Hello,

We are a start-up putting automated storage into existing small warehouses. We need a four-wheeled storage robot that drives over floors, walls and ceilings, and lifts totes out of the stacks beneath it or puts them back. The first six must be working at two pilot customers this autumn. After that we expect 50 a year, and we will keep changing details as we learn.

All running surfaces are plain mild steel sheet, 3 mm thick. The halls are dry but dusty. Walls are up to 5 m high, and the robot climbs them with a full tote, then rests or drives on the level. It should travel at 1.3 m/s or more.

The totes are 600 x 400 mm and weigh up to 20 kg full. Each has four steel plates in its top, 1 mm thick, with a 70 x 17 mm slot whose long side runs along the tote. The slot centres are 385 mm apart lengthwise and 240 mm across. Corners can be warped by 2 mm, and a stack can stand 25 mm out of place. The robot must reach 2 m down from where it carries a tote, and a full-depth lift may take 10 seconds.

Stacks stand 120 mm apart, so nothing may reach more than 60 mm beyond the tote on any side. The robot may be 350 mm high. Two people lift it onto the track, so it should weigh no more than 32 kg.

People work below. If the power fails or someone presses stop, the robot must halt within 0.5 m and stay where it is, on any surface, with a full tote. A technician must then be able to reach the batteries and free the machine by hand, with ordinary tools and no power.

It should charge itself at a dock.

Regards,
Operations lead

The designer's answer:

**Staying on the sheet**

The wall with a full tote sets most of the sizes. My mass tally is four wheels at 2.37 kg, four magnet carriers at 0.77, a gripper frame of 3.0 and a chassis of 20.8: 36.4 kg. That is over the 32 kg asked for, so I do every sum with the honest figure. With 20 kg of tote the weight is 56.4 x 9.81 = 553 N.

The robot has to stay up without power. Suction and electromagnets both let go when the supply does, so permanent magnets it is. Magnets built into the wheels would be simplest, but their pull could not be eased, and a four-wheeler that turns by skidding has to scrub its tyres sideways. I put one 76 mm pot magnet beside each wheel and make its height adjustable over 25 mm. It works close to the sheet without touching it. For a turn on the spot it draws back. Off the floor it may do so only as far as still holds a full tote, which has to be measured.

Each magnet hangs on a Tr10 x 2 screw. The design pull is 900 N. With a friction of 0.1, drawing it back takes 900 x 4.5 mm x tan(4 + 5.9 degrees) = 0.71 N m. The 0.25 N m gear motor drives an 84-tooth carrier through a 16-tooth pinion, which gives 1.3 N m before losses and about 1.15 after. The thread's lead angle of 4 degrees is below its friction angle, so it holds with the motor dead. A spanner on the pinion's hexagon winds it back. The price is speed: 25 mm takes about 9 s.

A magnet's pull falls steeply with its gap, so the tyre mustn't sink much. That rules out air. I choose solid polyurethane of 95 Shore A, 202 mm over the tread. I estimate 780 N a magnet under a ceiling, 5.6 times the loaded weight in all. That figure needs a tether test.

**Four wheels that drive, brake and weigh**

Steered wheels would spare the tyres but add four axes and their mass. I stay with skid turning and keep the wheelbase short, at 235 mm.

On the wall each wheel needs 553 x 0.101 / 4 = 14 N m. A geared motor would reach inboard, where the axle's support has to be. A hub motor of 115 x 33 mm fits inside the wheel and gives 15 N m for a minute, 8 without pause and 25 at peak. A 5 m climb lasts about 4 s, so the one-minute rating is the one that counts, though its margin of 7% has to cover rolling resistance too, with the 25 N m peak as the reserve. Four wheels at 1.5 m/s deliver 830 W. I allow 1,100 W from the packs, or 31 A at 36 V, shared by two packs of 30 A.

With no gearbox nothing drags when the power goes, so each hub has a spring-applied brake, partly inside the stator and partly under the outer cover. 520 N on six faces, at a friction of 0.3 and a radius of 32.4 mm, holds 30 N m. Four hold 120 N m against the load's 56, or 2.1 times.

The wheel turns on 6203 and 6202 bearings either side of the tread's middle, on a one-sided hollow axle. The worst wheel load comes low on a wall: 900 N of magnet, plus 270 N of tipping, as 553 N acts some 230 mm off the wall over a 235 mm wheelbase and two wheels share it. Taken 44 mm from the axle's bed, with half of that load as side force at the tread, it bends the 16 mm stub to about 335 MPa. That calls for 42CrMo4. The stub's flat ends in a notch just there and turning reverses the side force, so its fatigue life must be worked out before release. The hub's cable leaves through the 8 mm bore.

One milled 7075 beam carries both wheels of an axle. In each half two 18 mm holes thin it to necks of 5.5 mm, and a strain gauge there reads the wheel's load. So the robot knows whether each magnet is really holding, and when the hoisted frame has landed. Two 8 mm aluminium spines tie the beams to the 4 mm base plate, and also carry the hoist and the batteries.

**Fetching the tote**

A telescopic mast for 2 m won't fold into 350 mm of height. Straps will. Four separate winches would need keeping in step, so one shaft turns two drums with two strap ends on each. Tape 0.4 mm thick builds the coil only from 20 to 31.2 mm radius. The motor's 4.2 N m becomes 10.6 through gears of 17 and 43 teeth, which is 340 N on the full coil and about 310 after losses. Frame and tote weigh 23 x 9.81 = 226 N.

Straps never come out equal. Each ends on a bar held by two springs, 13.6 N/mm together and preloaded to 55 N. Drawn 4 mm at home they pull 110 N, so all four corners seat on their cones. That asks 440 N of the winch, above its rating but below its 600 N peak, and only until the brake closes.

The frame is 600 x 400 like the tote. Eight flared fingers centre it: their tips stand 41 mm outside the tote's side, so 25 mm of misplacement is caught. A quarter-turn bar at each slot takes the load. Hooks would have to swing in under the tote's rim, from the gap between stacks that the fingers already use. A full tote at 2 g puts 98 N on each bar, and a circlip and a bush's flange pass it through the latch housing's roof to the corner plate, so the latch motor only turns the bar while it is slack. The bar drops to 5 mm off the deck. The slotted plate's far face lies at 3.75, which leaves 1.25 mm. A bevel of 1.5 mm draws in a corner warped by up to 2.75 mm.

The latch motor's worm can't be driven backwards, so without a hand release a dead robot would keep its tote. The motor therefore drives the bar through a slip clutch of 0.8 N m, above its own peak of 0.6, and the bar's stem ends in a 5 mm square below the motor. With a tote latched, 4.7 mm of the square shows on the floor and 3.5 under a ceiling. A spanner 3 mm thick reaches it from the side, through the 8 mm between frame and lid, and turns the bar in two or three grips.

**Fifty a year, and still changing**

Tooling is wrong here, except for the tyre, which needs a mould. Walls, lids and plates are laser-cut 5052, folded only where they need stiffness. Chassis and frame use 20 x 20 slotted profile, sawn to length, so fittings can move without new holes. Fingers, pods and latch housings are sintered PA12. Hub parts are turned, with pilots and bearing seats cut in one chucking so that the 0.5 mm air gap stays even.

Motors, brakes, bearings, magnets, packs, computer, cameras and radio stop are bought. Five like drive boards sit on the base, which cools them: one near each wheel and one for the hoist. A spring reel pays out 12 V and data to the frame. The supply cables to the rear drives run above the boards and under the hoist motor.

Assembly starts from the base: spines, magnet units, boards, hoist, beams. Then come the lower rails and side walls, and the finished hubs push into their beds from outside. Batteries, upper rails, end walls and lids follow. The frame is squared in a jig, its straps are looped on and it is wound home. The hatch goes in last. Its grip is 6.7 mm high overall and the parked frame leaves 8 mm, so with no tote aboard the hatch slides out sideways without power and opens the way to the packs and the hoist brake's hand release.

**Where it stands against the request**

- Mass, 32 kg: missed by 4.4 kg. Magnets, brakes and hub motors are the cause, and I won't trade them for weight before the tether tests. With both packs out, 34.2 kg remain; I ask the buyer whether that will do.
- Height, 350 mm: met, 304. Reach beyond the tote, 60 mm: met, 44 at the fingertips.
- Tote of 20 kg and 2 m of reach: met, with 310 N of pull against 226 and a stroke of 2,000 mm.
- Misplacement of 25 mm and warp of 2 mm: the sizes allow 41 and 2.75, but the frame has to centre itself by its own weight. To be tested.
- Lift in 10 s: about 6.3 s at a mean 317 mm/s, plus a slow landing. To be tested.
- Speed, 1.3 m/s: met on the level, at 1.5. A loaded climb at that speed is to be tested, with an eye on winding temperature.
- Holding without power: brakes and screws hold by themselves, but the magnets' pull is an estimate until tested. The tyres need a friction of 553 / (4 x 740) = 0.19 to rest on a wall, and about 0.4 to use the brakes in full, which has to be measured on dusty sheet. Stopping within 0.5 m: I expect 0.4 after the rocker or a power failure. To be tested. Down a wall with a full tote the weight speeds the robot up until the brakes bite, so they must close within about 0.08 s; I still need that time from their maker. Nobody on the floor can reach the rocker on the robot's side when it is overhead, so a radio stop's receiver sits on the other side, with its contacts in series with the rocker. They open within 60 ms of a press, which adds 0.09 m at 1.5 m/s and makes 0.49. To be tested too. A lost signal opens them after 0.3 s. A press at that moment can take 0.85 m, which misses the 0.5. The receiver must give way to one that opens within 60 ms of a lost signal too, and the reception has to be tested all over each hall.
- Charging: two contacts on the rear wall. Docking is to be tested once the dock itself is drawn, which isn't in the model yet.
- Batteries and freeing by hand: met. The tote covers the hatch's screws, so it comes off first: a spanner turns each latch's square from the side, and the clutch's 0.8 N m takes 10 N of hand at 80 mm. Then the hatch opens and the pinions' hexagons wind the magnets back. The hub brakes stay shut, so the robot is then lifted off, not rolled. Off the floor, a lift must take the weight before tote or robot is freed.
- Dust: the hubs have O-rings and sealed bearings. The chassis is open at the strap windows and at the 2 mm gaps beside the hatch, so this needs a trial in a real hall.
- Six robots by autumn: nothing but the tyre waits for tooling, so its mould is ordered first. Autumn isn't shown until I have delivery dates for the magnets, hub motors and brakes.

Three weak spots remain. A hard stop tries to peel the robot off a ceiling: I estimate that takes 980 N, against 60 / 0.101 = 594 N from the leading brakes. That is 1.65 times on an estimated pull, so it must be tether-tested with a full tote. If it falls short, the brakes get weaker springs, which add no mass but must still hold on a wall and stop within 0.5 m. In a tight inside bend the magnets tilt and have to draw back. At 1 m radius I expect only an empty robot to survive a power-off stop, so the track needs wide bends. The smallest radius safe with a full tote must be worked out, tested and set as the track's limit. And a dry magnet screw needs about 1.3 N m, above the drive's rating though below its 1.8 N m peak, so greasing is a service item.

Next:

1. Tether-test one robot's stops, bends and turns with nobody below. This holds up the release.
2. Settle the mass with the buyer and choose a lift before delivery.

design.py (build123d, millimetres) builds the pieces and their assembly, and ends with product, the parts list, where each made piece names the folder of its shop programs. Its other words: bodies: what moves as one, the first standing still; joins: how the copies of a body hold; joints: a tree, each at 0 in the pose drawn; stops: copies that meet at the end of a range; couples: gears, screws, belts and cables; rolls: how it runs on the floor; springs: their two ends; cables: drawn only; order: each copy with the way it comes from, and how far; show: about six seconds of the product at work; along: threaded on before the wire is fixed; carries: the load of its use; yearly: how many are made in a year; spec: the ratings, loads, sizes and flows of such a product; drives: what moves each axis; tools: tool points with their payload. Part 1 of 4:

FILE: design.py
"""Magnetic storage robot: four hub wheels, four adjustable magnets, a strap hoist and a bin gripper frame."""
import math

from build123d import *


UP = (Align.CENTER, Align.CENTER, Align.MIN)
DOWN = (Align.CENTER, Align.CENTER, Align.MAX)
CORNERS = [(1, 1), (-1, 1), (-1, -1), (1, -1)]  # front left, rear left, rear right, front right
CLEAR = {2: 2.4, 2.5: 2.9, 3: 3.4, 4: 4.5, 5: 5.5, 6: 6.6}  # clearance holes
PITCH = {2: 0.4, 2.5: 0.45, 3: 0.5, 4: 0.7, 5: 0.8, 6: 1}
SINK = 2.24  # countersink over thread diameter, ISO 10642
SHEET, BEND_R, CLINCH_HOLE = 2, 2, 4.2  # the hole of a self-clinching M3 nut or standoff
LEAD_IN = 0.5

# Wheels. In a wheel's pieces z runs outward along the axle from the tyre's middle.
WHEEL_X, WHEEL_Y, TYRE_R = 117.5, 177, 101
AXLE_Z = TYRE_R
WHEEL_TURN = [20, 13, 13, 20]
SEAT_R, BEAD_Z, BAND = 70, 20, 4  # solid tyre 200 x 50 of 95 Shore A on a seat of 140; its running band is flat
TYRE_STRETCH, TYRE_LIP, TYRE_CLAMP = 1, (66.5, 11), 0.5  # it is stretched onto its seat, and the outer cover squeezes its lip into the rim's rebate
WALL_R, WALL_Z = 80, 24  # the side wall's protector rib
SHOULDER_R, CROWN_BULGE = 86, (96.5, 15)
TREAD_REPEATS, GROOVE_W, GROOVE_DEPTH = 12, 1.8, 2
# Grooves of one repeat, as (degrees round, radius)
TREAD_SWEEP = [(0, 84), (0.6, 91), (3, 95.5), (8, 98.6), (15, 101.5)]
TREAD = [TREAD_SWEEP, [(angle + 15, r) for angle, r in TREAD_SWEEP], [(7.5, 84), (7.7, 89), (8.6, 93)],
         [(22.5, 84), (22.8, 90), (24.5, 94.2)], [(21.3, 94.6), (24.5, 94.2), (28.5, 95.8)]]
COVER_R, COVER_Z, COVER_T = 69.5, 19, 3.5
DOME_R, DOME_TOP_R, DOME_Z, DIMPLE_R = 55, 47, 31, 12
COVER_HOLES = (61, 6)  # radius, count
# The inside of the hub
RIM_Z = (-32, COVER_Z - COVER_T)
RIM_BORE_R, RIM_FLANGE_R, RIM_LIP_R, PILOT_H, PILOT_PLAY = 63.5, 72.5, 56, 2, 0.02
LIP_RELIEF, WINDING_RELIEF = (58.2, 2.2), (42, 58, 1.5)  # the turning hub keeps 1.5 from the Hall legs and 2 from the end turns
SEAL_CORD, SEAL_W, SEAL_H, COVER_TAP = 1.5, 2, 1.2, (5.6, 6.8)  # the cover's threads end blind, so that they don't pass the seal by
INNER_HOLES, INNER_TAP, INNER_BOSS_R, INNER_LIP, RIBS = (68, 6), 8, 24, 1.5, 6
RIB_POCKET = (29, 60.5, 4, 3)  # inner and outer radius, rib width, depth
DOME_POCKET, BRAKE_HEX, HEX_PLAY = (46, 12), 42, 0.1  # radius and depth round the hexagon on which the brake's discs float
STACK_Z, END_TURNS = (-26.5, 6.5), 3
STATOR_R, STATOR_BORE_R, YOKE_R, SHOE_R, STATOR_TEETH, TOOTH_W, SLOT_MOUTH = 57.5, 42, 45.5, 55.5, 27, 5.4, 2
AIR_GAP, POLES, POLE_W, POLE_T, ROTOR_Z = 0.5, 30, 11.4, 2.5, (-27.5, 7.5)
WEB_Z, CARRIER_WALL, LEAD_HOLE, LEAD_TURN = (-15, -5), 3, (34.5, 8), 16
# Brake: 520 N of springs on six dry faces (friction 0.3, radius 32.4) slip at 30 N m. Its own pillars set the air gap.
BRAKE_R, BRAKE_BORE_R, BRAKE_BOLT_R, BRAKE_TAP, BRAKE_PILLAR = 35, 16, 29.5, 7, (41.5, 6)
BRAKE_PLATES, DISC_R = [(14, 16), (23, 25.5)], (26, 38)
READER_TURN, READER_R, READER_SPAN, ENCODER_R, ENCODER_Z = 120, 32.5, 16, 28, (-30, -25)
HALL_R, HALL_ARC, HALL_STEP, HALL_PAD_R = (41, 54), 56, 8, 52.4  # a step is a third of a pole pair
HALL_BODY, HALL_NOTCH, HALL_LEG, HALL_PITCH = (1.5, 4, 3), (4.3, 3.3), 0.4, 1.27
HALL_FILM = 0.5  # slot liner film keeps the board's pads off the end turns
HALL_Z = STACK_Z[1] + END_TURNS + HALL_FILM
B6203, B6202, B6901 = (17, 40, 12, 24.4), (15, 35, 11, 21.4), (12, 24, 6, 15.8)  # bore, outside, width, inner ring
INNER_BEARING_Z, OUTER_BEARING_Z, SHIM = -36, 16, (15, 21, 0.5)  # DIN 988, on the axle's shoulder; its thickness is chosen to take up the wheel's end play
SHAFT_PRESS, SEAT_PRESS, AXLE_SLIP = 0.005, 0.01, 0.006  # a side: k5 on turning shafts, N7 in housings, g6 on the standing axle, so that the covers slide on by hand
STUB_D, STUB_Z, STUB_FLAT, AXLE_BORE, AXLE_COLLAR, AXLE_SEAT, AXLE_WINDOW = 16, (-84, -43), 6.5, 8, 22, 20, 7
AXLE_KEY = (6, 14, 3.5, 2.8)  # DIN 6885: width, length, depth in the shaft, depth in the hub

# Chassis
HALF_L, HALF_W, TOP_Z, WALL_FOOT_Z, SKIRT_Z, BAY_X = 208, 137, 218, 64, 53, 149
RAIL, SLOT, LIP, SLOT_WIDE, RAIL_CORE, RAIL_BORE, RAIL_R = 20, 6.2, 1.6, 11, 3.9, 5, 1.5  # profile 20, slot 6
BASE_Z, BASE_T, SEAM = 63, 4, 0.3
FLOOR_Z = BASE_Z + BASE_T
SILL_Y, SILL_Z = HALF_W - SHEET - RAIL / 2, (FLOOR_Z + RAIL / 2, TOP_Z - SHEET - RAIL / 2)
SILL_L, SILL_TAP = 2 * (HALF_L - SHEET), 14
BASE_SCREW_X, SIDE_SCREW_X, PANEL_SCREW_X = (40, 185), 140, 176
HATCH_X, HATCH_SEAM, HATCH_SCREW_X, LID_SCREW_X = 144, 2, 110, 182  # the lids' screws keep clear of the latches' squares
LID_FLANGE, LID_RELIEF = (224, 20), (2, 5)  # length and depth: 600 N on one strap bend a lid to 85 MPa
GRIP_AT, GRIP_SIZE, GRIP_DEPTH, GRIP_RIM = (121, 66), (32, 42), 5.5, 4  # so shallow that the hatch slides out sideways under the docked frame
SURROUND_W, SURROUND_Z, SURROUND_T, SURROUND_R = 60, (60, 204), 7, 20
SWITCH_Z, SWITCH_HOLE, LAMP_TAB, LAMP_Z, SURROUND_SCREW_Z = 183, 20, 6, 165, (100, 150)
STOP_Z, STOP_SIZE, STOP_NECK, STOP_SCREWS = 184, (64, 40, 18), 8, [(24, 0), (-24, 0)]  # radio stop, between the left wheels
BOX_X, BOX_Y, BOX_Z, BOX_WALL = 228, (-135, 2), (87, 136), 2.5
BOX_SCREWS, BOX_WINDOW = [(-129, 93), (-129, 130), (-3.5, 93), (-3.5, 131)], (-62, 111, 100, 26)
BOX_PORT, BOX_VENTS = (-116, 130), [(219, -113), (219, -50)]
NICHE_Y, EYE_AT, EYE_TURN, EYE_PITCH, EYE_D = -40, (222, -14.5, 117), -30, 16, 8
SINK_AT, SINK_SIZE, SINK_HOLES, SINK_BASE, SINK_FIN = (-77, 112), (55, 40), (48, 33), 2.5, 4.5
SINK_ROWS, SINK_COLUMNS, SINK_SLOT, SINK_PAD, SINK_NOTCH = 11, 7, 2, (16, 3.5), (7, 13)
CHARGE_Z, CHARGE_Y, CHARGE_BLOCK, CHARGE_WINDOW, CHARGE_SCREW_Y = 120, 18, (90, 32, 8), (56, 22), 37

# Frames inside the chassis
SPINE_Y, SPINE_T, SPINE_SHOULDER, SPINE_TOWER = 46, 8, (92, 141), (38, 16, 180)
SPINE_SCREW_X, SPINE_WINDOWS = (40, WHEEL_X), [(0, 84, 40, 18), (74, 100, 20, 46), (-74, 100, 20, 46)]
BEAM_W, BEAM_Z, BEAM_END, SADDLE_Y, SADDLE_Z = 40, (107, 136), 133, 94, (97, 128)
FLEXURE_Y, FLEXURE_D, BEAM_WINDOW, BEAM_FILLET = (66, 80), 18, (76, 16), 5.5
BEAM_BOLT_X, CAP_BOLT_Y, CAP_T, CAP_L, BEAM_ACCESS = 13.5, (107, 125), 6, 32, 10

# Magnet units but for the housing's point. z = 0 is the base's underside, x points at the pinion.
# The stroke ends 5 above the unloaded tread, and the tyres are hard, so a magnet keeps its hold when a stop unloads its wheel.
# On a sheet of 3, with a full bin, a magnet pulls 780 N under a ceiling, 740 to 900 N on a wall, and 615 N as its wheel lifts.
# The drives draw the magnets back for a turn on the spot and in a concave bend.
# The thread (lead 4 degrees, friction 6 or more) holds without power; a spanner on the pinion's hexagon winds it back by hand.
MAGNET_AT, MAGNET_STROKE, MAGNET_PITCH, MAGNET_PULL = (113, 64.5), 25, 2, 900
MAGNET_MODULE, CARRIER_TEETH, PINION_TEETH, BACKLASH = 1, 84, 16, 0.1
PINION_X = MAGNET_MODULE * (CARRIER_TEETH + PINION_TEETH) / 2
HOUSING_R, HOUSING_H, HOUSING_BORE_R, HOUSING_POINT, HOUSING_FLOOR = 46.5, 36, 43.25, 12, 3
PINION_ROOM_R, JOURNAL_D, LUG_R, LUG_BLEND, LUG_CIRCLE, LUG_ANGLES, LUG_TAP = 9.7, 8, 4.5, 8.5, 48, (20, 125, -125, -20), 9.5
CARRIER_Z, CARRIER_BOLT_R, NUT_L, NUT_FLANGE, NUT_RECESS = (-34, -1.5), 12.5, 14, (44, 5), (16, 2)  # the recess takes the spindle's flange
MAGNET_D, MAGNET_BORE, MAGNET_T, MAGNET_TAP, GUARD_T = 76, 16, 18, 6, 1
SPINDLE_D, SPINDLE_ROOT, SPINDLE_FLANGE, SPINDLE_NECK, SPINDLE_STUD = 10, 7.4, (15, 3), (11, 9), (8, 17)  # Tr10 x 2; the neck: diameter, across its flats
COLLAR, COLLAR_PIN, WASHER_8 = (7, 15, 6), (2.5, 14), (8.4, 16, 1.6)  # bore, outside, height
PINION_HUB, PINION_Z, PINION_HEX, SMALL_SHAFT = (13, 7), (-32.5, -0.5), (6, 4), 6
MOTOR_D, MOTOR_L, MOTOR_EARS, MOTOR_FLANGE, MAGNET_SWITCH_X, SWITCH_L = 28, 76, 18, 4, 17.5, 30
CLIP_8, CLIP_12 = (7.6, 0.8, 1.5, 3.2), (11.5, 1, 1.8, 3.3)  # DIN 471: groove, thickness, width, lug

# Hoist. In the winch's pieces z runs along the shaft.
# On the full coil the motor's rated torque pulls 310 N; frame and bin weigh 225 N, which leaves 3.7 m/s2.
# The encoder counts the stroke from the home switch. The frame lands at creeping speed, and the winch stops when the wheels' gauges lose its weight.
HOIST_STROKE, WINCH_Z, HOIST_MOTOR_AT = 2000, 161, (36, 113)
HOIST_MODULE, WINCH_TEETH, HOIST_TEETH, GEAR_FACE = 2, 43, 17, 8
HOIST_MOTOR_D, HOIST_MOTOR_L, HOIST_PILOT, HOIST_BOLT_R, HOIST_TAP, HOIST_SHAFT = 42, 150, 25, 17.5, 10, 12
WINCH_D, WINCH_MIDDLE_D, WINCH_END, WINCH_KEY = 12, 15, 104, (4, 16, 2.5, 1.8)
GEAR_Y, GEAR_HUB_D, HOIST_HUB = SPINE_Y + SPINE_T + 2, 24, (22, 10)
STRAP_X, STRAP_Y, STRAP_W, STRAP_T = 176, 90, 15, 0.4
DRUM_R, DRUM_FLANGE_R, DRUM_W, DRUM_FLANGE_T, DRUM_SINK, DRUM_TAP = 20, 37, 21, 2, 0.5, 9.6
DEAD_TURNS = 2  # stay on the drum at full stroke, and keep the load off the strap's screw
SPENT_R = DRUM_R + 2 * STRAP_T * DEAD_TURNS  # both halves of a strap wind on one drum
COIL_R = round(math.sqrt(SPENT_R**2 + 2 * STRAP_T * HOIST_STROKE / math.pi), 1)
ROLLER_R, ROLLER_FLANGE_R, ROLLER_Z, ROLLER_PIN = 10, 12, 199, 8
ROLLER_X = STRAP_X - ROLLER_R - STRAP_T
FORK_X, FORK_W, FORK_DROP, FORK_STUDS = (-25, 29), 32, 32, (-20, 24)
STRAP_WINDOW, KEEPER, KEEPER_R = (-8, 4.5, 22), (3, 36), 13.8  # the strap swings 10 degrees or more each way before it touches; a pin keeps it on the roller when slack
CONE_X, CONE_D, CONE_TIP_D, CONE_LAND, CONE_STUD, CONE_HOLE = 160, 10, 2, 8, (5, 5.8), 3
SENSOR_X, SENSOR_Z, SENSOR_NUT = 12, (-SWITCH_L - 0.5, -0.5), (10.5, 12.7, 7)  # the nut: hole, outside, height
REEL_SCREWS, REEL_OUT, REEL_D, REEL_W, REEL_Z = [(-154, 38), (-154, -38)], (-STRAP_X, -58), 76, 26, 172
EYELET = (5, 8, 11, 1.5)  # bore, neck, flange, its height

# Boards and batteries
BOARD_T, BOARD_LIFT, BIG_BOARD, BIG_HOLES = 1.6, 3, (110, 62), (51, 27)
POWER_BOARD, POWER_LIFT = (110, 84), 7  # the pack plugs' pins stay 4 above the base
RESISTOR_Y, RESISTOR_SIZE, RESISTOR_FEET, RESISTOR_FOOT_T, RESISTOR_TAGS = 88, (65, 47.5, 24), (35, 37), 4, 88
DRIVE_AT, MIDDLE_BOARD_X, PAD_SIZE, PAD_AT = (172, 57), 69, (54, 16, 3.5), (-16, -2)  # the board squeezes its pad by 14%
DRIVE_PLUGS = {"bus": (-49, 8), "phases": (-16, -22), "sensors": (12, -26), "magnet": (35, -26), "home": (49, -6), "gauge": (50, 9)}
POWER_PLUGS = {"pack 1": (-47, 13), "pack 2": (-47, -13), "drive 1": (32, 24), "drive 2": (10, 24), "drive 3": (10, -24), "drive 4": (32, -24), "drive 5": (-12, -24),
               "charge": (-12, 24), "chopper": (5, 36), "switch": (-32, -26), "home": (-32, 26), "reel": (50, 9), "computer": (50, -9), "stop": (5, 12)}
PHASE_PEG = (10.87, -3.18)  # Molex Mega-Fit 76829-0006
CORNER_PLUGS, PLUG_H = {"in": (-14, 12), "out": (-27, 0), "motor": (-14, -12), "camera": (27, 0), "light": (18, 12)}, 6
PACK_X, PACK_SIZE, PACK_SCREW_X, PACK_EAR_T, PACK_SOCKET = 92, (100, 84, 72), (60, 82), 4, (-57, 13, 40)
CABLE_BEND, LEAD_D, HUB_CABLE_END, LOW_RUN, HIGH_RUN, OVER_BEAM = 3.2, 1.4, -30, 99, 114, 138.5  # bend in diameters; heights of the cable runs

# Gripper frame: Euro tote 600 x 400
FRAME_X, FRAME_Y, RAIL_Z = 300, 200, 236
RAIL_TOP, RAIL_BOTTOM = RAIL_Z + RAIL / 2, RAIL_Z - RAIL / 2
DECK_Z = RAIL_TOP + SHEET
INNER_Y, RAIL_GAP = STRAP_Y, 44  # the outer rails stop short of the corners
OUTER_X, OUTER_Y = FRAME_X - RAIL / 2, FRAME_Y - RAIL / 2
PLATE_L, PLATE_W, PLATE_R = 150, 120, 20
PLATE_SCREWS = [(160, OUTER_Y), (225, OUTER_Y), (160, INNER_Y), (225, INNER_Y), (OUTER_X, INNER_Y), (OUTER_X, 131)]
PLATE_PINHOLES = [(257, 181), (266, 189), (281, 157), (289, 166)]
FINGER_X, FINGER_Y = 132, 85
FINGER_FOOT, FINGER_ROOT, FINGER_KNEE, FINGER_TIP = 39, 36, 25, 13  # widths
KNEE_Z, TIP_Z, FINGER_FLARE = 37, 68, 38  # above the rail's middle, and outward
FINGER_BASE, FINGER_WEB, FINGER_RIB, FINGER_RIB_W, FINGER_SCREW = 6, 4, 11, 9, 11
FINGER_PLAY, FINGER_ROUND, KNEE_R = 3, 1.5, 6  # the blade stands off the tote's side by a step above the foot
POD_LEG, POD_H, POD_FLARE, POD_WALL, POD_TOE_R, POD_SHOE, POD_SCREW = 59, 43, 35, 4, 17, 4, 53
POD_PINHOLES, POD_PINHOLE_D = (35, (6.5, 38.5)), 1.6  # from the corner, and below the top
LENS_D, LENS_DROP, LENS_OUT, LENS_SEAT = 14, 24, 16.5, -6
CAMERA_BODY = (20, 7)  # it reads the bins' codes itself, and sends only their numbers and places
FIN_X, FIN_H, FIN_Y, FIN_FLANGE, FIN_CORNER_R, FIN_SCREWS, FIN_CABLE_HOLE = (-100, -16), 46, 7, 6, 3, (-32, -81), (-91, -15, 8)  # along the corner's diagonal
CORNER_BOARD, CORNER_HOLES, CORNER_BOARD_AT = (64, 34), (28, 13), (-50, -26)
LATCH_AT, LATCH_BAR, LATCH_GAP = (192.5, 120), (64, 10, 2.5), 1.5
# A bin lands on the plate screws' heads, so its strike plate (1 thick, slot 70 x 17) lies 2.75 to 3.75 off the deck. The stem floats in its bush:
# under a ceiling the bar drops to 5 off the deck, and a bevel of 30 degrees under each arm draws in a corner that is warped by up to 2.7.
LATCH_FLOAT, LATCH_RAMP, LATCH_RAMP_X = 3.5, 1.5, 9
LATCH_SCREWS, LATCH_BOX, LATCH_TOP, LATCH_H = [(-25, 35), (0, 35)], (-41.5, 21.5, -19, 59), 2.5, 19
LATCH_END_SCREW = (36, -6)
BUSH = (8, 10, 5.5, 15, 1)  # bore, outside, length, flange, its thickness
LATCH_FLATS, LATCH_END, LATCH_MOTOR_Z, LATCH_EARS = 5, -26.5, (-19.5, -8.5), 17  # below the plate; at home the stem ends 1.5 over the lid
LIGHT_X, LIGHT_L, LIGHT_LEDS, LED_SIZE, LIGHT_DEPTH = 197, 84, (3, 14, 22, 33), (4.4, 3.6), 3.2
SLOT_COVER = (9, 0.8, 0.7, 0.4)  # width, thickness, leg, barb

# Strap anchors; x runs outward from the strap. The strap turns over a pin, and its loop pulls a bar against two springs, 13.6 N/mm together.
# They start to give at 55 N. At home the winch draws them to 110 N (4 mm), so all four corners are seated; a full bin on a wall pulls at most 85 N.
# Two screws move the springs' nuts 4 each way
ANCHOR_X, ANCHOR_W, ANCHOR_H, ANCHOR_SCREWS = (-30.5, 32.5), 46, RAIL_BOTTOM - TOP_Z, (-9.5, -23)
ANCHOR_AXIS_Z, ANCHOR_PIN, ANCHOR_FLOOR, ANCHOR_RECESS, ANCHOR_SLOT = 4.2, (4, 24), 1, (10.5, 4), (-3, 6, 17)
LANE_Y, LANE_W, LANE_X, BAR_D, BAR_WAIST, BAR_FLAT, BAR_TRAVEL, TENSION_SCREW_L = 16.5, 8, (-15, 29.5), 7, 5, 2.7, 8.5, 50
SPRING = dict(wire=1.2, outer=7.4, active_coils=13, free_length=34, fitted_length=30)
SOCKET_PLAY, SOCKET_MOUTH, EAR_R = 0.8, 18, 11  # a cone is caught from 8 aside


def polar(r, degrees):
    return r * math.cos(math.radians(degrees)), r * math.sin(math.radians(degrees))


def ring(r, count, start=0):
    return [polar(r, start + 360 * k / count) for k in range(count)]


def mirrored(x, y):
    return [(a * x, b * y) for a, b in CORNERS]


def at_z(points, z):
    return [(x, y, z) for x, y in points]


def facing(point, way, x_dir=None):
    """A place whose z axis points along way."""
    return Plane(point, x_dir=x_dir, z_dir=way).location


def outline(points, plane=Plane.XY):
    with BuildSketch(plane) as sketch:
        with BuildLine():
            Polyline(*points, close=True)
        make_face()
    return sketch.sketch


def turned(points):
    """A solid of revolution about z from (radius, z) points."""
    with BuildPart() as body:
        revolve(outline(points, Plane.XZ), Axis.Z)
    return body.part


def sleeve(inner_r, outer_r, z0, z1):
    return turned([(inner_r, z0), (outer_r, z0), (outer_r, z1), (inner_r, z1)])


def seat_ends(seat):
    r, z0, z1 = seat
    return [(r, z0), (r, z1)]


def block(x, y, z):
    """A box between two values on each axis."""
    with BuildPart() as body:
        with Locations((min(x), min(y), min(z))):
            Box(*(abs(b - a) for a, b in (x, y, z)), align=(Align.MIN,) * 3)
    return body.part


def tapped(d, depth):
    """A blind thread down from z = 0, with three pitches of core hole under it."""
    core, floor = (d - PITCH[d]) / 2, -depth - 3 * PITCH[d]
    return turned([(0, 0), (d / 2, 0), (d / 2, -depth), (core, -depth), (core, floor), (0, floor - 0.6 * core)])


def sunk(d, depth):
    """A countersunk clearance hole down from z = 0."""
    r, top = CLEAR[d] / 2, SINK * d / 2
    return turned([(0, 0), (top, 0), (r, r - top), (r, -depth), (0, -depth)])


def panel(width, height, holes, thickness=SHEET, windows=(), radius=1):
    """A flat sheet about its middle; holes are (x, y, diameter), windows (x, y, width, height)."""
    with BuildPart() as sheet:
        with BuildSketch():
            RectangleRounded(width, height, radius)
            for x, y, d in holes:
                with Locations((x, y)):
                    Circle(d / 2, mode=Mode.SUBTRACT)
            for x, y, w, h in windows:
                with Locations((x, y)):
                    RectangleRounded(w, h, min(3, w / 2 - 0.5), mode=Mode.SUBTRACT)
        extrude(amount=thickness)
    return sheet.part


def gear_outline(module, teeth):
    """Involute teeth of 20 degrees, the first on +x."""
    pitch_r = module * teeth / 2
    base, tip, root = pitch_r * math.cos(math.radians(20)), pitch_r + module, pitch_r - 1.25 * module
    involute = lambda r: math.degrees(math.tan(math.acos(base / r)) - math.acos(base / r))
    half = lambda r: math.degrees((math.pi * module - 2 * BACKLASH * module) / 4 / pitch_r) + involute(pitch_r) - involute(max(r, base))
    start = max(base, root)
    with BuildSketch() as wheel:
        with BuildLine():
            for k in range(teeth):
                middle = 360 * k / teeth
                for s in (1, -1):
                    ThreePointArc(*[polar(r, middle + s * half(r)) for r in (start, (start + tip) / 2, tip)])
                    if base > root:
                        Line(polar(root, middle + s * half(base)), polar(base, middle + s * half(base)))
                ThreePointArc(*[polar(tip, middle + s * half(tip)) for s in (-1, 0, 1)])
                ThreePointArc(polar(root, middle + half(root)), polar(root, middle + 180 / teeth), polar(root, middle + 360 / teeth - half(root)))
        make_face()
    return wheel.sketch


def hub_keyway(bore, key):
    return block((0, bore / 2 + key[3]), (-key[0] / 2, key[0] / 2), (-200, 200))


def shaft_keyway(d, key, z):
    with BuildPart() as slot:
        with BuildSketch(Plane.YZ.offset(d / 2 - key[2])):
            with Locations((0, z)):
                SlotOverall(key[1], key[0], rotation=90)
        extrude(amount=key[0])
    return slot.part


# ---------------------------------------------------------------- standard parts

CAP_HEAD = {2: 3.8, 2.5: 4.5, 3: 5.5, 4: 7, 5: 8.5, 6: 10}  # ISO 4762
NUT_FLATS = {4: 7, 6: 10, 8: 13}
SQUARE_NUT = (7, 3.2)  # DIN 557, M4


def socket_screw(head, d, length, flats, top):
    """head: its outline as (radius, z), from the axis out to the shank."""
    tip = 0.12 * d
    with BuildPart() as screw:
        add(turned([*head, (d / 2, tip - length), (d / 2 - tip, -length), (0, -length)]))
        with BuildSketch(Plane.XY.offset(top)):
            RegularPolygon(flats / 2, 6, major_radius=False)
        extrude(amount=-0.4 * d, mode=Mode.SUBTRACT)
    return screw.part


def make_cap_screw(d, length):
    r = CAP_HEAD[d] / 2
    return socket_screw([(0, d), (0.9 * r, d), (r, 0.9 * d), (r, 0), (d / 2, 0)], d, length, 0.8 * d, d)


def make_button_screw(d, length):
    r, h = 0.95 * d, 0.55 * d
    return socket_screw([(0, h), (0.42 * r, h), (0.72 * r, 0.72 * h), (0.9 * r, 0.4 * h), (r, 0.15 * h), (r, 0), (d / 2, 0)], d, length, 0.6 * d, h)


def make_flat_screw(d, length):
    r = SINK * d / 2
    return socket_screw([(0, 0), (r, 0), (d / 2, d / 2 - r)], d, length, 0.6 * d, 0)


def make_set_screw(d, length):
    return socket_screw([(0, 0), (d / 2, 0)], d, length, d / 2, 0)


def make_tapping_screw(d, length):
    r, h = 0.96 * d, 0.75 * d
    with BuildPart() as screw:
        add(turned([(0, h), (0.6 * r, h), (r, 0.55 * h), (r, 0), (d / 2, 0), (d / 2, d / 2 - length), (d / 5, -length), (0, -length)]))
        with Locations((0, 0, h)):
            Box(d, d / 5, h, mode=Mode.SUBTRACT)
            Box(d / 5, d, h, mode=Mode.SUBTRACT)
    return screw.part


def make_lock_nut(d):
    with BuildPart() as nut:
        with BuildSketch():
            RegularPolygon(NUT_FLATS[d] / 2, 6, major_radius=False)
        extrude(amount=0.8 * d)
        Cylinder(NUT_FLATS[d] / 2 - 0.3, d + 1, align=UP)
        Hole(d / 2)
    return nut.part


def make_thin_nut(d):
    with BuildPart() as nut:
        with BuildSketch():
            RegularPolygon(NUT_FLATS[d] / 2, 6, major_radius=False)
        extrude(amount=d / 2)
        Hole(d / 2)
    return nut.part


def make_hammer_nut():
    """For profile 20, slot 6, M5; z = 0 bears on the lips, the slot runs along x. A sprung ball on the slot's floor keeps it where it is put."""
    with BuildPart() as nut:
        extrude(outline([(-5, 0), (-5, -2.1), (-4, -3.1), (4, -3.1), (5, -2.1), (5, 0)], Plane.YZ.offset(-4)), amount=11, dir=(1, 0, 0))
        Box(5.8, 5.8, 1.3, align=UP)
        with Locations((4.9, 0, RAIL_CORE + LIP - RAIL / 2 + 1.5)):
            Sphere(1.5)
        Hole(2.5)
    return nut.part


def make_square_nut():
    with BuildPart() as nut:
        Box(SQUARE_NUT[0], SQUARE_NUT[0], SQUARE_NUT[1], align=UP)
        Hole(2)
    return nut.part


def make_washer(washer):
    return sleeve(washer[0] / 2, washer[1] / 2, 0, washer[2])


def make_spring_pin(pin):
    """About its middle."""
    d, length = pin
    with BuildPart() as tube:
        add(sleeve(0.3 * d, d / 2, -length / 2, length / 2))
        Box(d, 0.12 * d, length, align=(Align.MIN, Align.CENTER, Align.CENTER), mode=Mode.SUBTRACT)
    return tube.part


def make_dowel(pin):
    return sleeve(0, pin[0] / 2, 0, pin[1])


def make_circlip(clip):
    groove, thickness, width, lug = clip
    with BuildPart() as circlip:
        with BuildSketch():
            with Locations((0, 0.2 * width)):
                Circle(groove / 2 + 0.8 * width)
            with Locations((0, -0.3 * groove)):
                Rectangle(6.6, groove / 2 + lug, align=(Align.CENTER, Align.MAX))
            Circle(groove / 2 + lug, mode=Mode.INTERSECT)
            Circle(groove / 2, mode=Mode.SUBTRACT)
            Rectangle(1.8, groove + lug, align=(Align.CENTER, Align.MAX), mode=Mode.SUBTRACT)
        extrude(amount=thickness)
    return circlip.part


def make_inner_ring(bearing):
    return sleeve(bearing[0] / 2, bearing[3] / 2, 0, bearing[2])


def make_outer_ring(bearing):
    r, width = bearing[1] / 2, bearing[2]
    return turned([(bearing[3] / 2 + 0.05, 0), (r - 0.3, 0), (r, 0.3), (r, width - 0.3), (r - 0.3, width), (bearing[3] / 2 + 0.05, width)])


def make_key(key):
    with BuildPart() as bar:
        with BuildSketch():
            SlotOverall(key[1], key[0])
        extrude(amount=key[0])
    return bar.part


def make_o_ring(bore):
    with BuildPart() as seal:
        Torus((bore + SEAL_CORD) / 2, SEAL_CORD / 2)
    return seal.part


def make_board_spacer(height):
    return sleeve(1.6, 3, 0, height)


def make_stud():
    """Self-clinching, M4; z = 0 is flush with the sheet's far face."""
    return sleeve(0, 2, 0, 10)


def make_standoff():
    return sleeve(1.5, CLINCH_HOLE / 2, 0, SHEET + BOARD_LIFT)


def make_clinch_nut():
    return turned([(1.5, -0.9), (CLINCH_HOLE / 2, -0.9), (CLINCH_HOLE / 2, 0), (3.15, 0), (3.15, 1.5), (1.5, 1.5)])


# ---------------------------------------------------------------- hub wheel

TYRE_BORE = [(SEAT_R - TYRE_STRETCH, -BEAD_Z), (SEAT_R - TYRE_STRETCH, TYRE_LIP[1]), TYRE_LIP, (TYRE_LIP[0], RIM_Z[1] + TYRE_CLAMP), (SEAT_R, RIM_Z[1] + TYRE_CLAMP)]


def tyre_body(inset=0):
    """The plain tyre as moulded; with an inset, the floor of its grooves."""
    wall = [(SEAT_R + 2, BEAD_Z + 1.5), (WALL_R - 2, WALL_Z - 1), (WALL_R - 1, WALL_Z), (WALL_R + 1, WALL_Z), (WALL_R + 2, WALL_Z - 1)]
    side = [(SEAT_R, BEAD_Z), *([] if inset else wall), (SHOULDER_R - 2.5, WALL_Z - 1 - inset / 4)]
    crown = [(SHOULDER_R - inset / 4, WALL_Z - inset), (CROWN_BULGE[0] - 0.8 * inset, CROWN_BULGE[1] - 0.6 * inset), (TYRE_R - inset, BAND - inset)]
    with BuildPart() as body:
        with BuildSketch(Plane.XZ):
            with BuildLine():
                for s in (1, -1):
                    Polyline(*[(r, s * z) for r, z in side + crown[:1]])
                    ThreePointArc(*[(r, s * z) for r, z in crown])
                Line(crown[-1], (TYRE_R - inset, inset - BAND))
                Polyline((SEAT_R, -BEAD_Z), *TYRE_BORE, (SEAT_R, BEAD_Z))
            make_face()
        revolve(axis=Axis.Z)
    return body.part


def groove_outline(path):
    """A groove seen along the axle: it narrows toward the crown, where the tread slopes away."""
    left, right, crown_centre = [], [], 74
    for k, (angle, r) in enumerate(path):
        (a0, r0), (a1, r1) = path[max(k - 1, 0)], path[min(k + 1, len(path) - 1)]
        slope = math.sqrt(max(1 - ((r - crown_centre) / (TYRE_R - crown_centre)) ** 2, 0.16))
        way = Vector(math.radians(a1 - a0) * r, (r1 - r0) / slope).normalized() * GROOVE_W / 2
        left.append(polar(r + way.X * slope, angle - math.degrees(way.Y / r)))
        right.append(polar(r - way.X * slope, angle + math.degrees(way.Y / r)))
    with BuildSketch() as groove:
        with BuildLine():
            for edge in (left, right):
                for k in range(0, len(edge) - 1, 2):
                    ThreePointArc(*edge[k:k + 3])
            Line(left[0], right[0])
            Line(left[-1], right[-1])
        make_face()
    return groove.sketch


def make_tyre():
    with BuildPart() as repeat:
        with BuildSketch():
            for path in TREAD:
                add(groove_outline(path))
        extrude(amount=WALL_Z + 1)
        add(tyre_body(GROOVE_DEPTH), mode=Mode.SUBTRACT)
        add(sleeve(0, TYRE_R + 1, 0, BAND + 1), mode=Mode.SUBTRACT)  # the running band stays smooth
    other_side = repeat.part.mirror(Plane.XY).rotate(Axis.Z, 90 / TREAD_REPEATS)
    with BuildPart() as tyre:
        add(tyre_body())
        with PolarLocations(0, TREAD_REPEATS):
            add([repeat.part, other_side], mode=Mode.SUBTRACT)
    return tyre.part


RIM_OUTSIDE = [(RIM_FLANGE_R - LEAD_IN, RIM_Z[0]), (RIM_FLANGE_R, RIM_Z[0] + LEAD_IN), (RIM_FLANGE_R, -BEAD_Z - 2), (SEAT_R + 1, -BEAD_Z), (SEAT_R, -BEAD_Z), (SEAT_R, TYRE_LIP[1] - 3),
               (SEAT_R - 1.5, TYRE_LIP[1]), TYRE_LIP, (TYRE_LIP[0], RIM_Z[1] - LEAD_IN), (TYRE_LIP[0] - LEAD_IN, RIM_Z[1])]
RIM_LIP = [(RIM_LIP_R + SEAL_W, RIM_Z[1]), (RIM_LIP_R + SEAL_W, RIM_Z[1] - SEAL_H), (RIM_LIP_R, RIM_Z[1] - SEAL_H)]
RIM_BORE = [(RIM_BORE_R + SEAL_W, RIM_Z[0]), (RIM_BORE_R + SEAL_W, RIM_Z[0] + SEAL_H), (RIM_BORE_R, RIM_Z[0] + SEAL_H), (RIM_BORE_R, ROTOR_Z[1]),
            (LIP_RELIEF[0], ROTOR_Z[1]), (LIP_RELIEF[0], ROTOR_Z[1] + LIP_RELIEF[1]), (RIM_LIP_R, ROTOR_Z[1] + LIP_RELIEF[1])]


def make_rim():
    with BuildPart() as rim:
        add(turned(RIM_OUTSIDE + RIM_LIP + RIM_BORE[::-1]))
        with Locations(*at_z(ring(*COVER_HOLES), RIM_Z[1])):
            Cylinder(2, COVER_TAP[0], align=DOWN, mode=Mode.SUBTRACT)
            Cylinder((4 - PITCH[4]) / 2, COVER_TAP[1], align=DOWN, mode=Mode.SUBTRACT)
        with Locations(*[facing(p, (0, 0, -1)) for p in at_z(ring(*INNER_HOLES), RIM_Z[0])]):
            add(tapped(3, INNER_TAP), mode=Mode.SUBTRACT)
    return rim.part


OUTER_SEAT_Z = OUTER_BEARING_Z + B6202[2]
COVER_FRONT = [(DOME_TOP_R - 1, DOME_Z), (DOME_TOP_R + 0.5, DOME_Z - 0.8), (DOME_R, COVER_Z), (COVER_R - LEAD_IN, COVER_Z), (COVER_R, COVER_Z - LEAD_IN)]
COVER_BACK = [(RIM_LIP_R - PILOT_PLAY - 0.3, RIM_Z[1] - PILOT_H), (RIM_LIP_R - PILOT_PLAY, RIM_Z[1] - PILOT_H + 0.3), (RIM_LIP_R - PILOT_PLAY, RIM_Z[1]), (COVER_R, RIM_Z[1])]
COVER_INSIDE = [(RIM_LIP_R - 2, RIM_Z[1] - PILOT_H), (RIM_LIP_R - 2, RIM_Z[1]), (B6202[1] / 2 + LEAD_IN, RIM_Z[1]), (B6202[1] / 2 - SEAT_PRESS, RIM_Z[1] + LEAD_IN),
                (B6202[1] / 2 - SEAT_PRESS, OUTER_SEAT_Z), (15, OUTER_SEAT_Z), (15, OUTER_SEAT_Z + 1)]
DIMPLE_DEPTH = 0.4


def brake_hexagon(play=0):
    with BuildSketch() as hexagon:
        RegularPolygon(BRAKE_HEX / 2 + play, 6, major_radius=False)
        fillet(hexagon.vertices(), 3)
    return hexagon.sketch


def dome_pocket():
    with BuildSketch() as pocket:
        Circle(DOME_POCKET[0])
        add(brake_hexagon(), mode=Mode.SUBTRACT)
    return pocket.sketch


def make_outer_cover():
    with BuildPart() as cover:
        add(turned([(0, DOME_Z), *COVER_FRONT, *COVER_BACK[::-1], *COVER_INSIDE, (0, OUTER_SEAT_Z + 1)]))
        with Locations((0, 0, DOME_Z)):
            Cylinder(DIMPLE_R, DIMPLE_DEPTH, align=DOWN, mode=Mode.SUBTRACT)
        with Locations(*at_z(ring(*COVER_HOLES), COVER_Z)):
            add(sunk(4, COVER_T), mode=Mode.SUBTRACT)
        with BuildSketch(Plane.XY.offset(RIM_Z[1])):
            add(dome_pocket())
        extrude(amount=DOME_POCKET[1], mode=Mode.SUBTRACT)
    return cover.part


INNER_FACE_Z, INNER_BOSS_Z = RIM_Z[0] - COVER_T, (INNER_BEARING_Z - INNER_LIP, INNER_BEARING_Z + B6203[2])
INNER_FRONT = [(INNER_BOSS_R - LEAD_IN, INNER_BOSS_Z[1]), (INNER_BOSS_R, INNER_BOSS_Z[1] - LEAD_IN), (INNER_BOSS_R, RIM_Z[0] + PILOT_H), (RIM_BORE_R - PILOT_PLAY - 0.3, RIM_Z[0] + PILOT_H),
               (RIM_BORE_R - PILOT_PLAY, RIM_Z[0] + PILOT_H - 0.3), (RIM_BORE_R - PILOT_PLAY, RIM_Z[0]), (RIM_FLANGE_R, RIM_Z[0])]
INNER_BACK = [(INNER_BOSS_R, INNER_BOSS_Z[0]), (INNER_BOSS_R + 2, INNER_FACE_Z), (RIM_FLANGE_R - 0.3, INNER_FACE_Z), (RIM_FLANGE_R, INNER_FACE_Z + 0.3)]
INNER_BORE = [(B6203[1] / 2 + LEAD_IN, INNER_BOSS_Z[1]), (B6203[1] / 2 - SEAT_PRESS, INNER_BOSS_Z[1] - LEAD_IN), (B6203[1] / 2 - SEAT_PRESS, INNER_BEARING_Z), (17, INNER_BEARING_Z), (17, INNER_BOSS_Z[0])]


def rib_pockets():
    inner, outer, rib, _ = RIB_POCKET
    with BuildSketch() as pockets:
        Circle(outer)
        Circle(inner, mode=Mode.SUBTRACT)
        with PolarLocations(0, RIBS):
            Rectangle(2 * outer, rib, align=(Align.MIN, Align.CENTER), mode=Mode.SUBTRACT)
        fillet(pockets.vertices(), 6.5)
    return pockets.sketch


def make_inner_cover():
    with BuildPart() as cover:
        add(turned(INNER_FRONT + INNER_BACK[::-1] + INNER_BORE[::-1]))
        with BuildSketch(Plane.XY.offset(RIM_Z[0] + PILOT_H)):
            add(rib_pockets())
        extrude(amount=-RIB_POCKET[3], mode=Mode.SUBTRACT)
        add(sleeve(*WINDING_RELIEF[:2], RIM_Z[0] + PILOT_H - WINDING_RELIEF[2], RIM_Z[0] + PILOT_H), mode=Mode.SUBTRACT)
        with Locations(*[facing(p, (0, 0, -1)) for p in at_z(ring(*INNER_HOLES), INNER_FACE_Z)]):
            add(sunk(3, COVER_T), mode=Mode.SUBTRACT)
    return cover.part


AXLE_END_Z, AXLE_WINDOW_Z, AXLE_KEY_Z = OUTER_BEARING_Z + B6202[2] - 0.5, (INNER_BOSS_Z[1] + WEB_Z[0]) / 2, WEB_Z[0] + 1 + AXLE_KEY[1] / 2
SHIM_Z = OUTER_BEARING_Z - SHIM[2]
AXLE_SEATS = [(B6203[0] / 2 - AXLE_SLIP, INNER_BOSS_Z[1], STUB_Z[1] + 2), (AXLE_SEAT / 2 + 0.02, WEB_Z[0], 2), (B6202[0] / 2 - AXLE_SLIP, SHIM_Z, AXLE_END_Z - LEAD_IN)]  # radius, shoulder, open end
AXLE_INBOARD = [(STUB_D / 2 - 1, STUB_Z[0]), (STUB_D / 2 - 0.015, STUB_Z[0] + 1), (STUB_D / 2 - 0.015, STUB_Z[1]), *seat_ends(AXLE_SEATS[0])[::-1], (AXLE_COLLAR / 2, INNER_BOSS_Z[1])]
AXLE_OUTBOARD = [(B6202[0] / 2 - LEAD_IN, AXLE_END_Z), *seat_ends(AXLE_SEATS[2])[::-1], (AXLE_SEAT / 2 - LEAD_IN, SHIM_Z), (AXLE_SEAT / 2 - LEAD_IN, 4),
                 *seat_ends(AXLE_SEATS[1])[::-1], (AXLE_COLLAR / 2, WEB_Z[0])]
AXLE_BORE_Z = AXLE_WINDOW_Z + 1.5


def make_axle():
    with BuildPart() as axle:
        add(turned([(AXLE_BORE / 2, STUB_Z[0]), *AXLE_INBOARD, *AXLE_OUTBOARD[::-1], (0, AXLE_END_Z), (0, AXLE_BORE_Z + 1.4), (AXLE_BORE / 2, AXLE_BORE_Z)]))
        add(block((STUB_FLAT, STUB_D), (-STUB_D, STUB_D), (STUB_Z[0], STUB_Z[1] - 1)), mode=Mode.SUBTRACT)
        add(shaft_keyway(AXLE_SEAT, AXLE_KEY, AXLE_KEY_Z), mode=Mode.SUBTRACT)
        with Locations(facing((0, 0, AXLE_WINDOW_Z), (1, 0, 0))):
            Cylinder(AXLE_WINDOW / 2, AXLE_COLLAR, align=UP, mode=Mode.SUBTRACT)  # the leads come out here
    return axle.part


CUP_R = STATOR_BORE_R - CARRIER_WALL
CARRIER_OUTSIDE = [(STATOR_BORE_R - LEAD_IN, STACK_Z[1]), (STATOR_BORE_R - 0.02, STACK_Z[1] - LEAD_IN), (STATOR_BORE_R - 0.02, STACK_Z[0]), (STATOR_BORE_R + 1, STACK_Z[0]), (STATOR_BORE_R + 1, STACK_Z[0] - 1)]
CARRIER_FRONT = [(CUP_R, STACK_Z[1]), (CUP_R, WEB_Z[1]), (AXLE_SEAT / 2, WEB_Z[1]), (AXLE_SEAT / 2, WEB_Z[0] + LEAD_IN)]
CARRIER_BACK = [(CUP_R, STACK_Z[0] - 1), (CUP_R, WEB_Z[0]), (AXLE_SEAT / 2 + LEAD_IN, WEB_Z[0])]
BRAKE_BOLTS = ring(BRAKE_BOLT_R, 3, 60)
READER_HOLES = [tuple(Vector(READER_R, s * READER_SPAN / 2).rotate(Axis.Z, READER_TURN))[:2] for s in (1, -1)]
LEAD_HOLES = [polar(LEAD_HOLE[0], s * LEAD_TURN) for s in (1, -1)]


def make_stator_carrier():
    with BuildPart() as carrier:
        add(turned(CARRIER_OUTSIDE + CARRIER_BACK + CARRIER_FRONT[::-1]))
        add(hub_keyway(AXLE_SEAT, AXLE_KEY), mode=Mode.SUBTRACT)
        for points, d in ((BRAKE_BOLTS, CLEAR[5]), (READER_HOLES, 3), (LEAD_HOLES, LEAD_HOLE[1])):
            with Locations(*at_z(points, WEB_Z[0])):
                Cylinder(d / 2, WEB_Z[1] - WEB_Z[0], align=UP, mode=Mode.SUBTRACT)
    return carrier.part


def make_lead_sleeve():
    return sleeve(AXLE_WINDOW / 2 - 0.7, AXLE_WINDOW / 2 + 0.1, AXLE_BORE / 2, AXLE_COLLAR / 2 + 1)


HALL_PLACES = [Rot(0, 0, k * HALL_STEP) for k in (-1, 0, 1)]


def make_stator_stack():
    with BuildPart() as stack:
        with BuildSketch(Plane.XY.offset(STACK_Z[0])):
            Circle(STATOR_R)
            Circle(SHOE_R, mode=Mode.SUBTRACT)
            with PolarLocations(STATOR_R, STATOR_TEETH, 180 / STATOR_TEETH):
                Rectangle(6, SLOT_MOUTH, mode=Mode.SUBTRACT)
            with PolarLocations((YOKE_R + SHOE_R) / 2, STATOR_TEETH):
                Rectangle(SHOE_R - YOKE_R + 1, TOOTH_W)
            Circle(YOKE_R)
            Circle(STATOR_BORE_R, mode=Mode.SUBTRACT)
        extrude(amount=STACK_Z[1] - STACK_Z[0])
        with Locations(*HALL_PLACES):
            add(block((SHOE_R - 0.1, STATOR_R + 1), (-HALL_NOTCH[0] / 2, HALL_NOTCH[0] / 2), (STACK_Z[1] - HALL_NOTCH[1], STACK_Z[1])), mode=Mode.SUBTRACT)
    return stack.part


def make_stator_winding():
    with BuildPart() as winding:
        add(sleeve(YOKE_R + 0.3, SHOE_R - 1.5, STACK_Z[0] - END_TURNS, STACK_Z[1] + END_TURNS))
        with Locations((0, 0, STACK_Z[0])):
            with PolarLocations(SHOE_R, STATOR_TEETH):
                Box(2 * (SHOE_R - YOKE_R) + 2, TOOTH_W, STACK_Z[1] - STACK_Z[0], align=UP, mode=Mode.SUBTRACT)
    return winding.part


def make_rotor_ring():
    face_r = STATOR_R + AIR_GAP
    with BuildPart() as rotor:
        with BuildSketch(Plane.XY.offset(ROTOR_Z[0])):
            Circle(RIM_BORE_R - 0.03)
            Circle(face_r + POLE_T, mode=Mode.SUBTRACT)
            with PolarLocations(face_r, POLES):
                Rectangle(POLE_T + 0.5, POLE_W, align=(Align.MIN, Align.CENTER))
        extrude(amount=ROTOR_Z[1] - ROTOR_Z[0])
    return rotor.part


def make_brake_coil():
    """The standing half: magnet with springs and armature, pressure plate and end plate on three pillars."""
    pillars = ring(BRAKE_PILLAR[0], 3, 60)
    with BuildPart() as coil:
        add(sleeve(BRAKE_BORE_R, BRAKE_R, WEB_Z[1], BRAKE_PLATES[0][0]))
        for z0, z1 in BRAKE_PLATES:
            with BuildSketch(Plane.XY.offset(z0)):
                Circle(DISC_R[1] + 1)
                Circle(DISC_R[0], mode=Mode.SUBTRACT)
            extrude(amount=z1 - z0)
        with Locations(*at_z(pillars, BRAKE_PLATES[0][0])):
            Cylinder(BRAKE_PILLAR[1] / 2, BRAKE_PLATES[1][1] - BRAKE_PLATES[0][0], align=UP)
        with Locations(*at_z(BRAKE_BOLTS, WEB_Z[1])):
            Cylinder(2.5, BRAKE_TAP, align=UP, mode=Mode.SUBTRACT)
    return coil.part


def make_brake_disc():
    z0, z1 = BRAKE_PLATES[0][1] + 0.1, BRAKE_PLATES[1][0] - 0.1
    with BuildPart() as discs:
        with BuildSketch(Plane.XY.offset(z0)):
            Circle(DISC_R[1])
            add(brake_hexagon(HEX_PLAY), mode=Mode.SUBTRACT)
        extrude(amount=z1 - z0)
        chamfer(discs.faces().sort_by(Axis.Z)[-1].inner_wires()[0].edges(), LEAD_IN)
    return discs.part


def make_encoder_ring():
    return sleeve(INNER_BOSS_R + 0.02, ENCODER_R, ENCODER_Z[0], ENCODER_Z[1])


def make_encoder_reader():
    with BuildPart() as reader:
        add(block((ENCODER_R + 0.5, READER_R + 4), (-READER_SPAN / 2 - 3.5, READER_SPAN / 2 + 3.5), (WEB_Z[0] - 3, WEB_Z[0])))
        add(block((ENCODER_R + 0.5, READER_R + 4), (-4, 4), (ENCODER_Z[0] + 1, WEB_Z[0])))
        with Locations((READER_R, READER_SPAN / 2), (READER_R, -READER_SPAN / 2)):
            Hole(CLEAR[3] / 2, 40)
    return reader.part

def make_hall_latch():
    """It faces the magnets from a notch in the stack; its legs pass the board's edge and lie on their pads."""
    thick, width, height = HALL_BODY
    foot, middle, edge = STACK_Z[1] - HALL_NOTCH[1], STATOR_R - 0.3 - thick / 2, HALL_R[1] + 0.1
    knee, top = STACK_Z[1] + 0.8, HALL_Z + BOARD_T
    under = [(middle - HALL_LEG / 2, foot + height), (middle - HALL_LEG / 2, knee), (edge, knee), (edge, top), (HALL_PAD_R - 0.5, top)]
    over = [(middle + HALL_LEG / 2, foot + height), (middle + HALL_LEG / 2, knee + HALL_LEG), (edge + HALL_LEG, knee + HALL_LEG), (edge + HALL_LEG, top + HALL_LEG), (HALL_PAD_R - 0.5, top + HALL_LEG)]
    with BuildPart() as latch:
        add(block((middle - thick / 2, middle + thick / 2), (-width / 2, width / 2), (foot, foot + height)))
        for k in (-1, 0, 1):
            extrude(outline(under + over[::-1], Plane.XZ.offset(k * HALL_PITCH)), amount=HALL_LEG / 2, both=True)
    return latch.part


def hall_outline():
    with BuildSketch() as arc:
        Circle(HALL_R[1])
        Circle(HALL_R[0], mode=Mode.SUBTRACT)
        add(outline([(0, 0), polar(2 * HALL_R[1], -HALL_ARC / 2), polar(2 * HALL_R[1], HALL_ARC / 2)]), mode=Mode.INTERSECT)
    return arc.sketch


def make_hall_insulator():
    with BuildPart() as film:
        extrude(hall_outline(), amount=HALL_FILM, dir=(0, 0, 1))
    return film.part


def make_hall_board():
    with BuildPart() as board:
        extrude(hall_outline(), amount=BOARD_T, dir=(0, 0, 1))
    return board.part


# ---------------------------------------------------------------- chassis

def rail_outline():
    """The 20 x 20 slot profile's corners, counter-clockwise."""
    half, root = RAIL / 2, RAIL_CORE - 1
    slot = [(half, SLOT / 2), (half - LIP, SLOT / 2), (half - LIP, SLOT_WIDE / 2), (SLOT_WIDE / 2 + 1, SLOT_WIDE / 2), (RAIL_CORE, root)]
    side = [(x, -y) for x, y in slot] + slot[::-1] + [(half - RAIL_R + x, half - RAIL_R + y) for x, y in (polar(RAIL_R, angle) for angle in (0, 45, 90))]
    return [tuple(Vector(p).rotate(Axis.Z, 90 * k))[:2] for k in range(4) for p in side]


def rail(length, thread=0):
    with BuildPart() as profile:
        with BuildSketch(Plane.YZ):
            add(outline(rail_outline()))
            Circle(RAIL_BORE / 2, mode=Mode.SUBTRACT)
        extrude(amount=length / 2, both=True)
        if thread:
            with Locations(*[facing((s * length / 2, 0, 0), (s, 0, 0)) for s in (1, -1)]):
                Cylinder(3, thread, align=DOWN, mode=Mode.SUBTRACT)
    return profile.part


def make_chassis_rail():
    return rail(SILL_L, SILL_TAP)


MAGNET_UNITS = [Pos(a * MAGNET_AT[0], b * MAGNET_AT[1], BASE_Z) * Rot(0, 0, math.degrees(math.atan2(b, -a))) for a, b in CORNERS]
LUGS = [polar(LUG_CIRCLE, angle) for angle in LUG_ANGLES]
BIG_BOARDS = [*[Pos(a * DRIVE_AT[0], b * DRIVE_AT[1], FLOOR_Z + BOARD_LIFT) * Rot(0, 0, 90 * a) for a, b in CORNERS],
              Pos(-MIDDLE_BOARD_X, 0, FLOOR_Z + BOARD_LIFT), Pos(MIDDLE_BOARD_X, 0, FLOOR_Z + POWER_LIFT)]  # wheels, hoist, power


def plan(places, points):
    """Where the points of each place lie, seen from above."""
    return [tuple((place * Pos(*point)).position)[:2] for place in places for point in points]


PINION_AXES = plan(MAGNET_UNITS, [(PINION_X, 0)])
BASE_RAIL_HOLES = [p for x in BASE_SCREW_X for p in mirrored(x, SILL_Y)]
BASE_SPINE_HOLES = [p for x in SPINE_SCREW_X for p in mirrored(x, SPINE_Y + SPINE_T / 2)]
BASE_LUG_HOLES, BASE_BOARD_HOLES = plan(MAGNET_UNITS, LUGS), plan(BIG_BOARDS, mirrored(*BIG_HOLES))
BASE_MOTOR_HOLES = [(x + s * MOTOR_EARS, y) for x, y in PINION_AXES for s in (1, -1)]


BASE_SWITCH_HOLES = mirrored(MAGNET_AT[0] - MAGNET_SWITCH_X, MAGNET_AT[1])
RESISTOR_HOLES = [(s * RESISTOR_FEET[0] / 2, t * RESISTOR_FEET[1] / 2) for s, t in CORNERS]
BASE_RESISTOR_HOLES = [(x, RESISTOR_Y + y) for x, y in RESISTOR_HOLES]


def base_blank():
    holes = [(*p, d) for points, d in ((BASE_RAIL_HOLES, CLEAR[5]), (PINION_AXES, 2 * PINION_ROOM_R)) for p in points]
    with BuildSketch() as neck:
        Circle(SPINDLE_NECK[0] / 2 + 0.1)
        Rectangle(2 * SPINDLE_NECK[0], SPINDLE_NECK[1] + 0.2, mode=Mode.INTERSECT)
    with BuildPart() as blank:
        add(panel(SILL_L - 2 * SEAM, 2 * (HALF_W - SHEET - SEAM), holes, BASE_T, radius=2))
        with BuildSketch():
            with Locations(*[Pos(0, 0, -BASE_Z) * place for place in MAGNET_UNITS]):
                add(neck.sketch)
        extrude(amount=BASE_T, mode=Mode.SUBTRACT)
    return blank.part


def make_base_plate():
    with BuildPart() as base:
        add(base_blank())
        for points, d in ((BASE_BOARD_HOLES + BASE_MOTOR_HOLES, 3), (BASE_RESISTOR_HOLES, 4), (BASE_SWITCH_HOLES, 8)):
            with Locations(*points):
                Hole(d / 2)
        with Locations(*at_z(BASE_LUG_HOLES, BASE_T)):
            add(sunk(4, BASE_T), mode=Mode.SUBTRACT)
        with Locations(*[facing(p, (0, 0, -1)) for p in at_z(BASE_SPINE_HOLES, 0)]):
            add(sunk(5, BASE_T), mode=Mode.SUBTRACT)
    return base.part


SIDE_MIDDLE, END_MIDDLE = (SKIRT_Z + TOP_Z) / 2, (WALL_FOOT_Z + TOP_Z) / 2
PANEL_X, LID_X = (BAY_X + HALF_L - SHEET) / 2, (HATCH_X + HATCH_SEAM, HALF_L - SHEET - SEAM)
LID_W = 2 * (HALF_W - SHEET - SEAM)


def side_wall(more=()):
    holes = [(s * x, z, d) for s in (1, -1) for x, z, d in [(WHEEL_X, AXLE_Z, 24), *[(SIDE_SCREW_X, z, CLEAR[5]) for z in SILL_Z]]]
    return panel(2 * (BAY_X - SEAM), TOP_Z - SKIRT_Z, [(x, z - SIDE_MIDDLE, d) for x, z, d in [*holes, *more]])


def make_left_wall():
    return side_wall([(0, STOP_Z, STOP_NECK + 0.4), *[(x, STOP_Z + y, CLEAR[3]) for x, y in STOP_SCREWS]])


def make_right_wall():
    return side_wall([(0, SWITCH_Z, SWITCH_HOLE + 4), (0, LAMP_Z, 6), *[(0, z, 2.5) for z in SURROUND_SCREW_Z]])


def make_corner_panel():
    return panel(HALF_L - SHEET - BAY_X - SEAM, TOP_Z - WALL_FOOT_Z, [(PANEL_SCREW_X - PANEL_X, z - END_MIDDLE, CLEAR[5]) for z in SILL_Z])


def end_wall(holes, window):
    holes = [*holes, *[(s * SILL_Y, z, CLEAR[6]) for s in (1, -1) for z in SILL_Z]]
    return panel(2 * HALF_W, TOP_Z - WALL_FOOT_Z, [(y, z - END_MIDDLE, d) for y, z, d in holes], windows=[(window[0], window[1] - END_MIDDLE, *window[2:])])


def make_front_wall():
    return end_wall([(*p, CLEAR[3]) for p in BOX_SCREWS], BOX_WINDOW)


def make_rear_wall():
    return end_wall([(s * CHARGE_SCREW_Y, CHARGE_Z, CLEAR[3]) for s in (1, -1)], (0, CHARGE_Z, *CHARGE_WINDOW))


LID_STUDS = [(STRAP_X + x, s * STRAP_Y) for s in (1, -1) for x in FORK_STUDS]
FRONT_LID_HOLES = [(STRAP_X + SENSOR_X, STRAP_Y, 8.5)]  # for the home switch
REAR_LID_HOLES = [(-REEL_OUT[0], -REEL_OUT[1], EYELET[1] + 0.1)]
REAR_LID_SCREWS = [(-x, -y) for x, y in REEL_SCREWS]


def lid_openings(more):
    with BuildSketch() as openings:
        for x, y, d in [*[(x, s * SILL_Y, CLEAR[5]) for s in (1, -1) for x in (CONE_X, LID_SCREW_X)], *more]:
            with Locations((x, y)):
                Circle(d / 2)
        for s in (1, -1):
            with Locations((STRAP_X, s * STRAP_Y)):
                add(strap_window())
            with Locations((LID_X[0], s * (LID_FLANGE[0] + LID_RELIEF[0]) / 2)):
                SlotOverall(2 * LID_RELIEF[1] + LID_RELIEF[0], LID_RELIEF[0])
    return openings.sketch
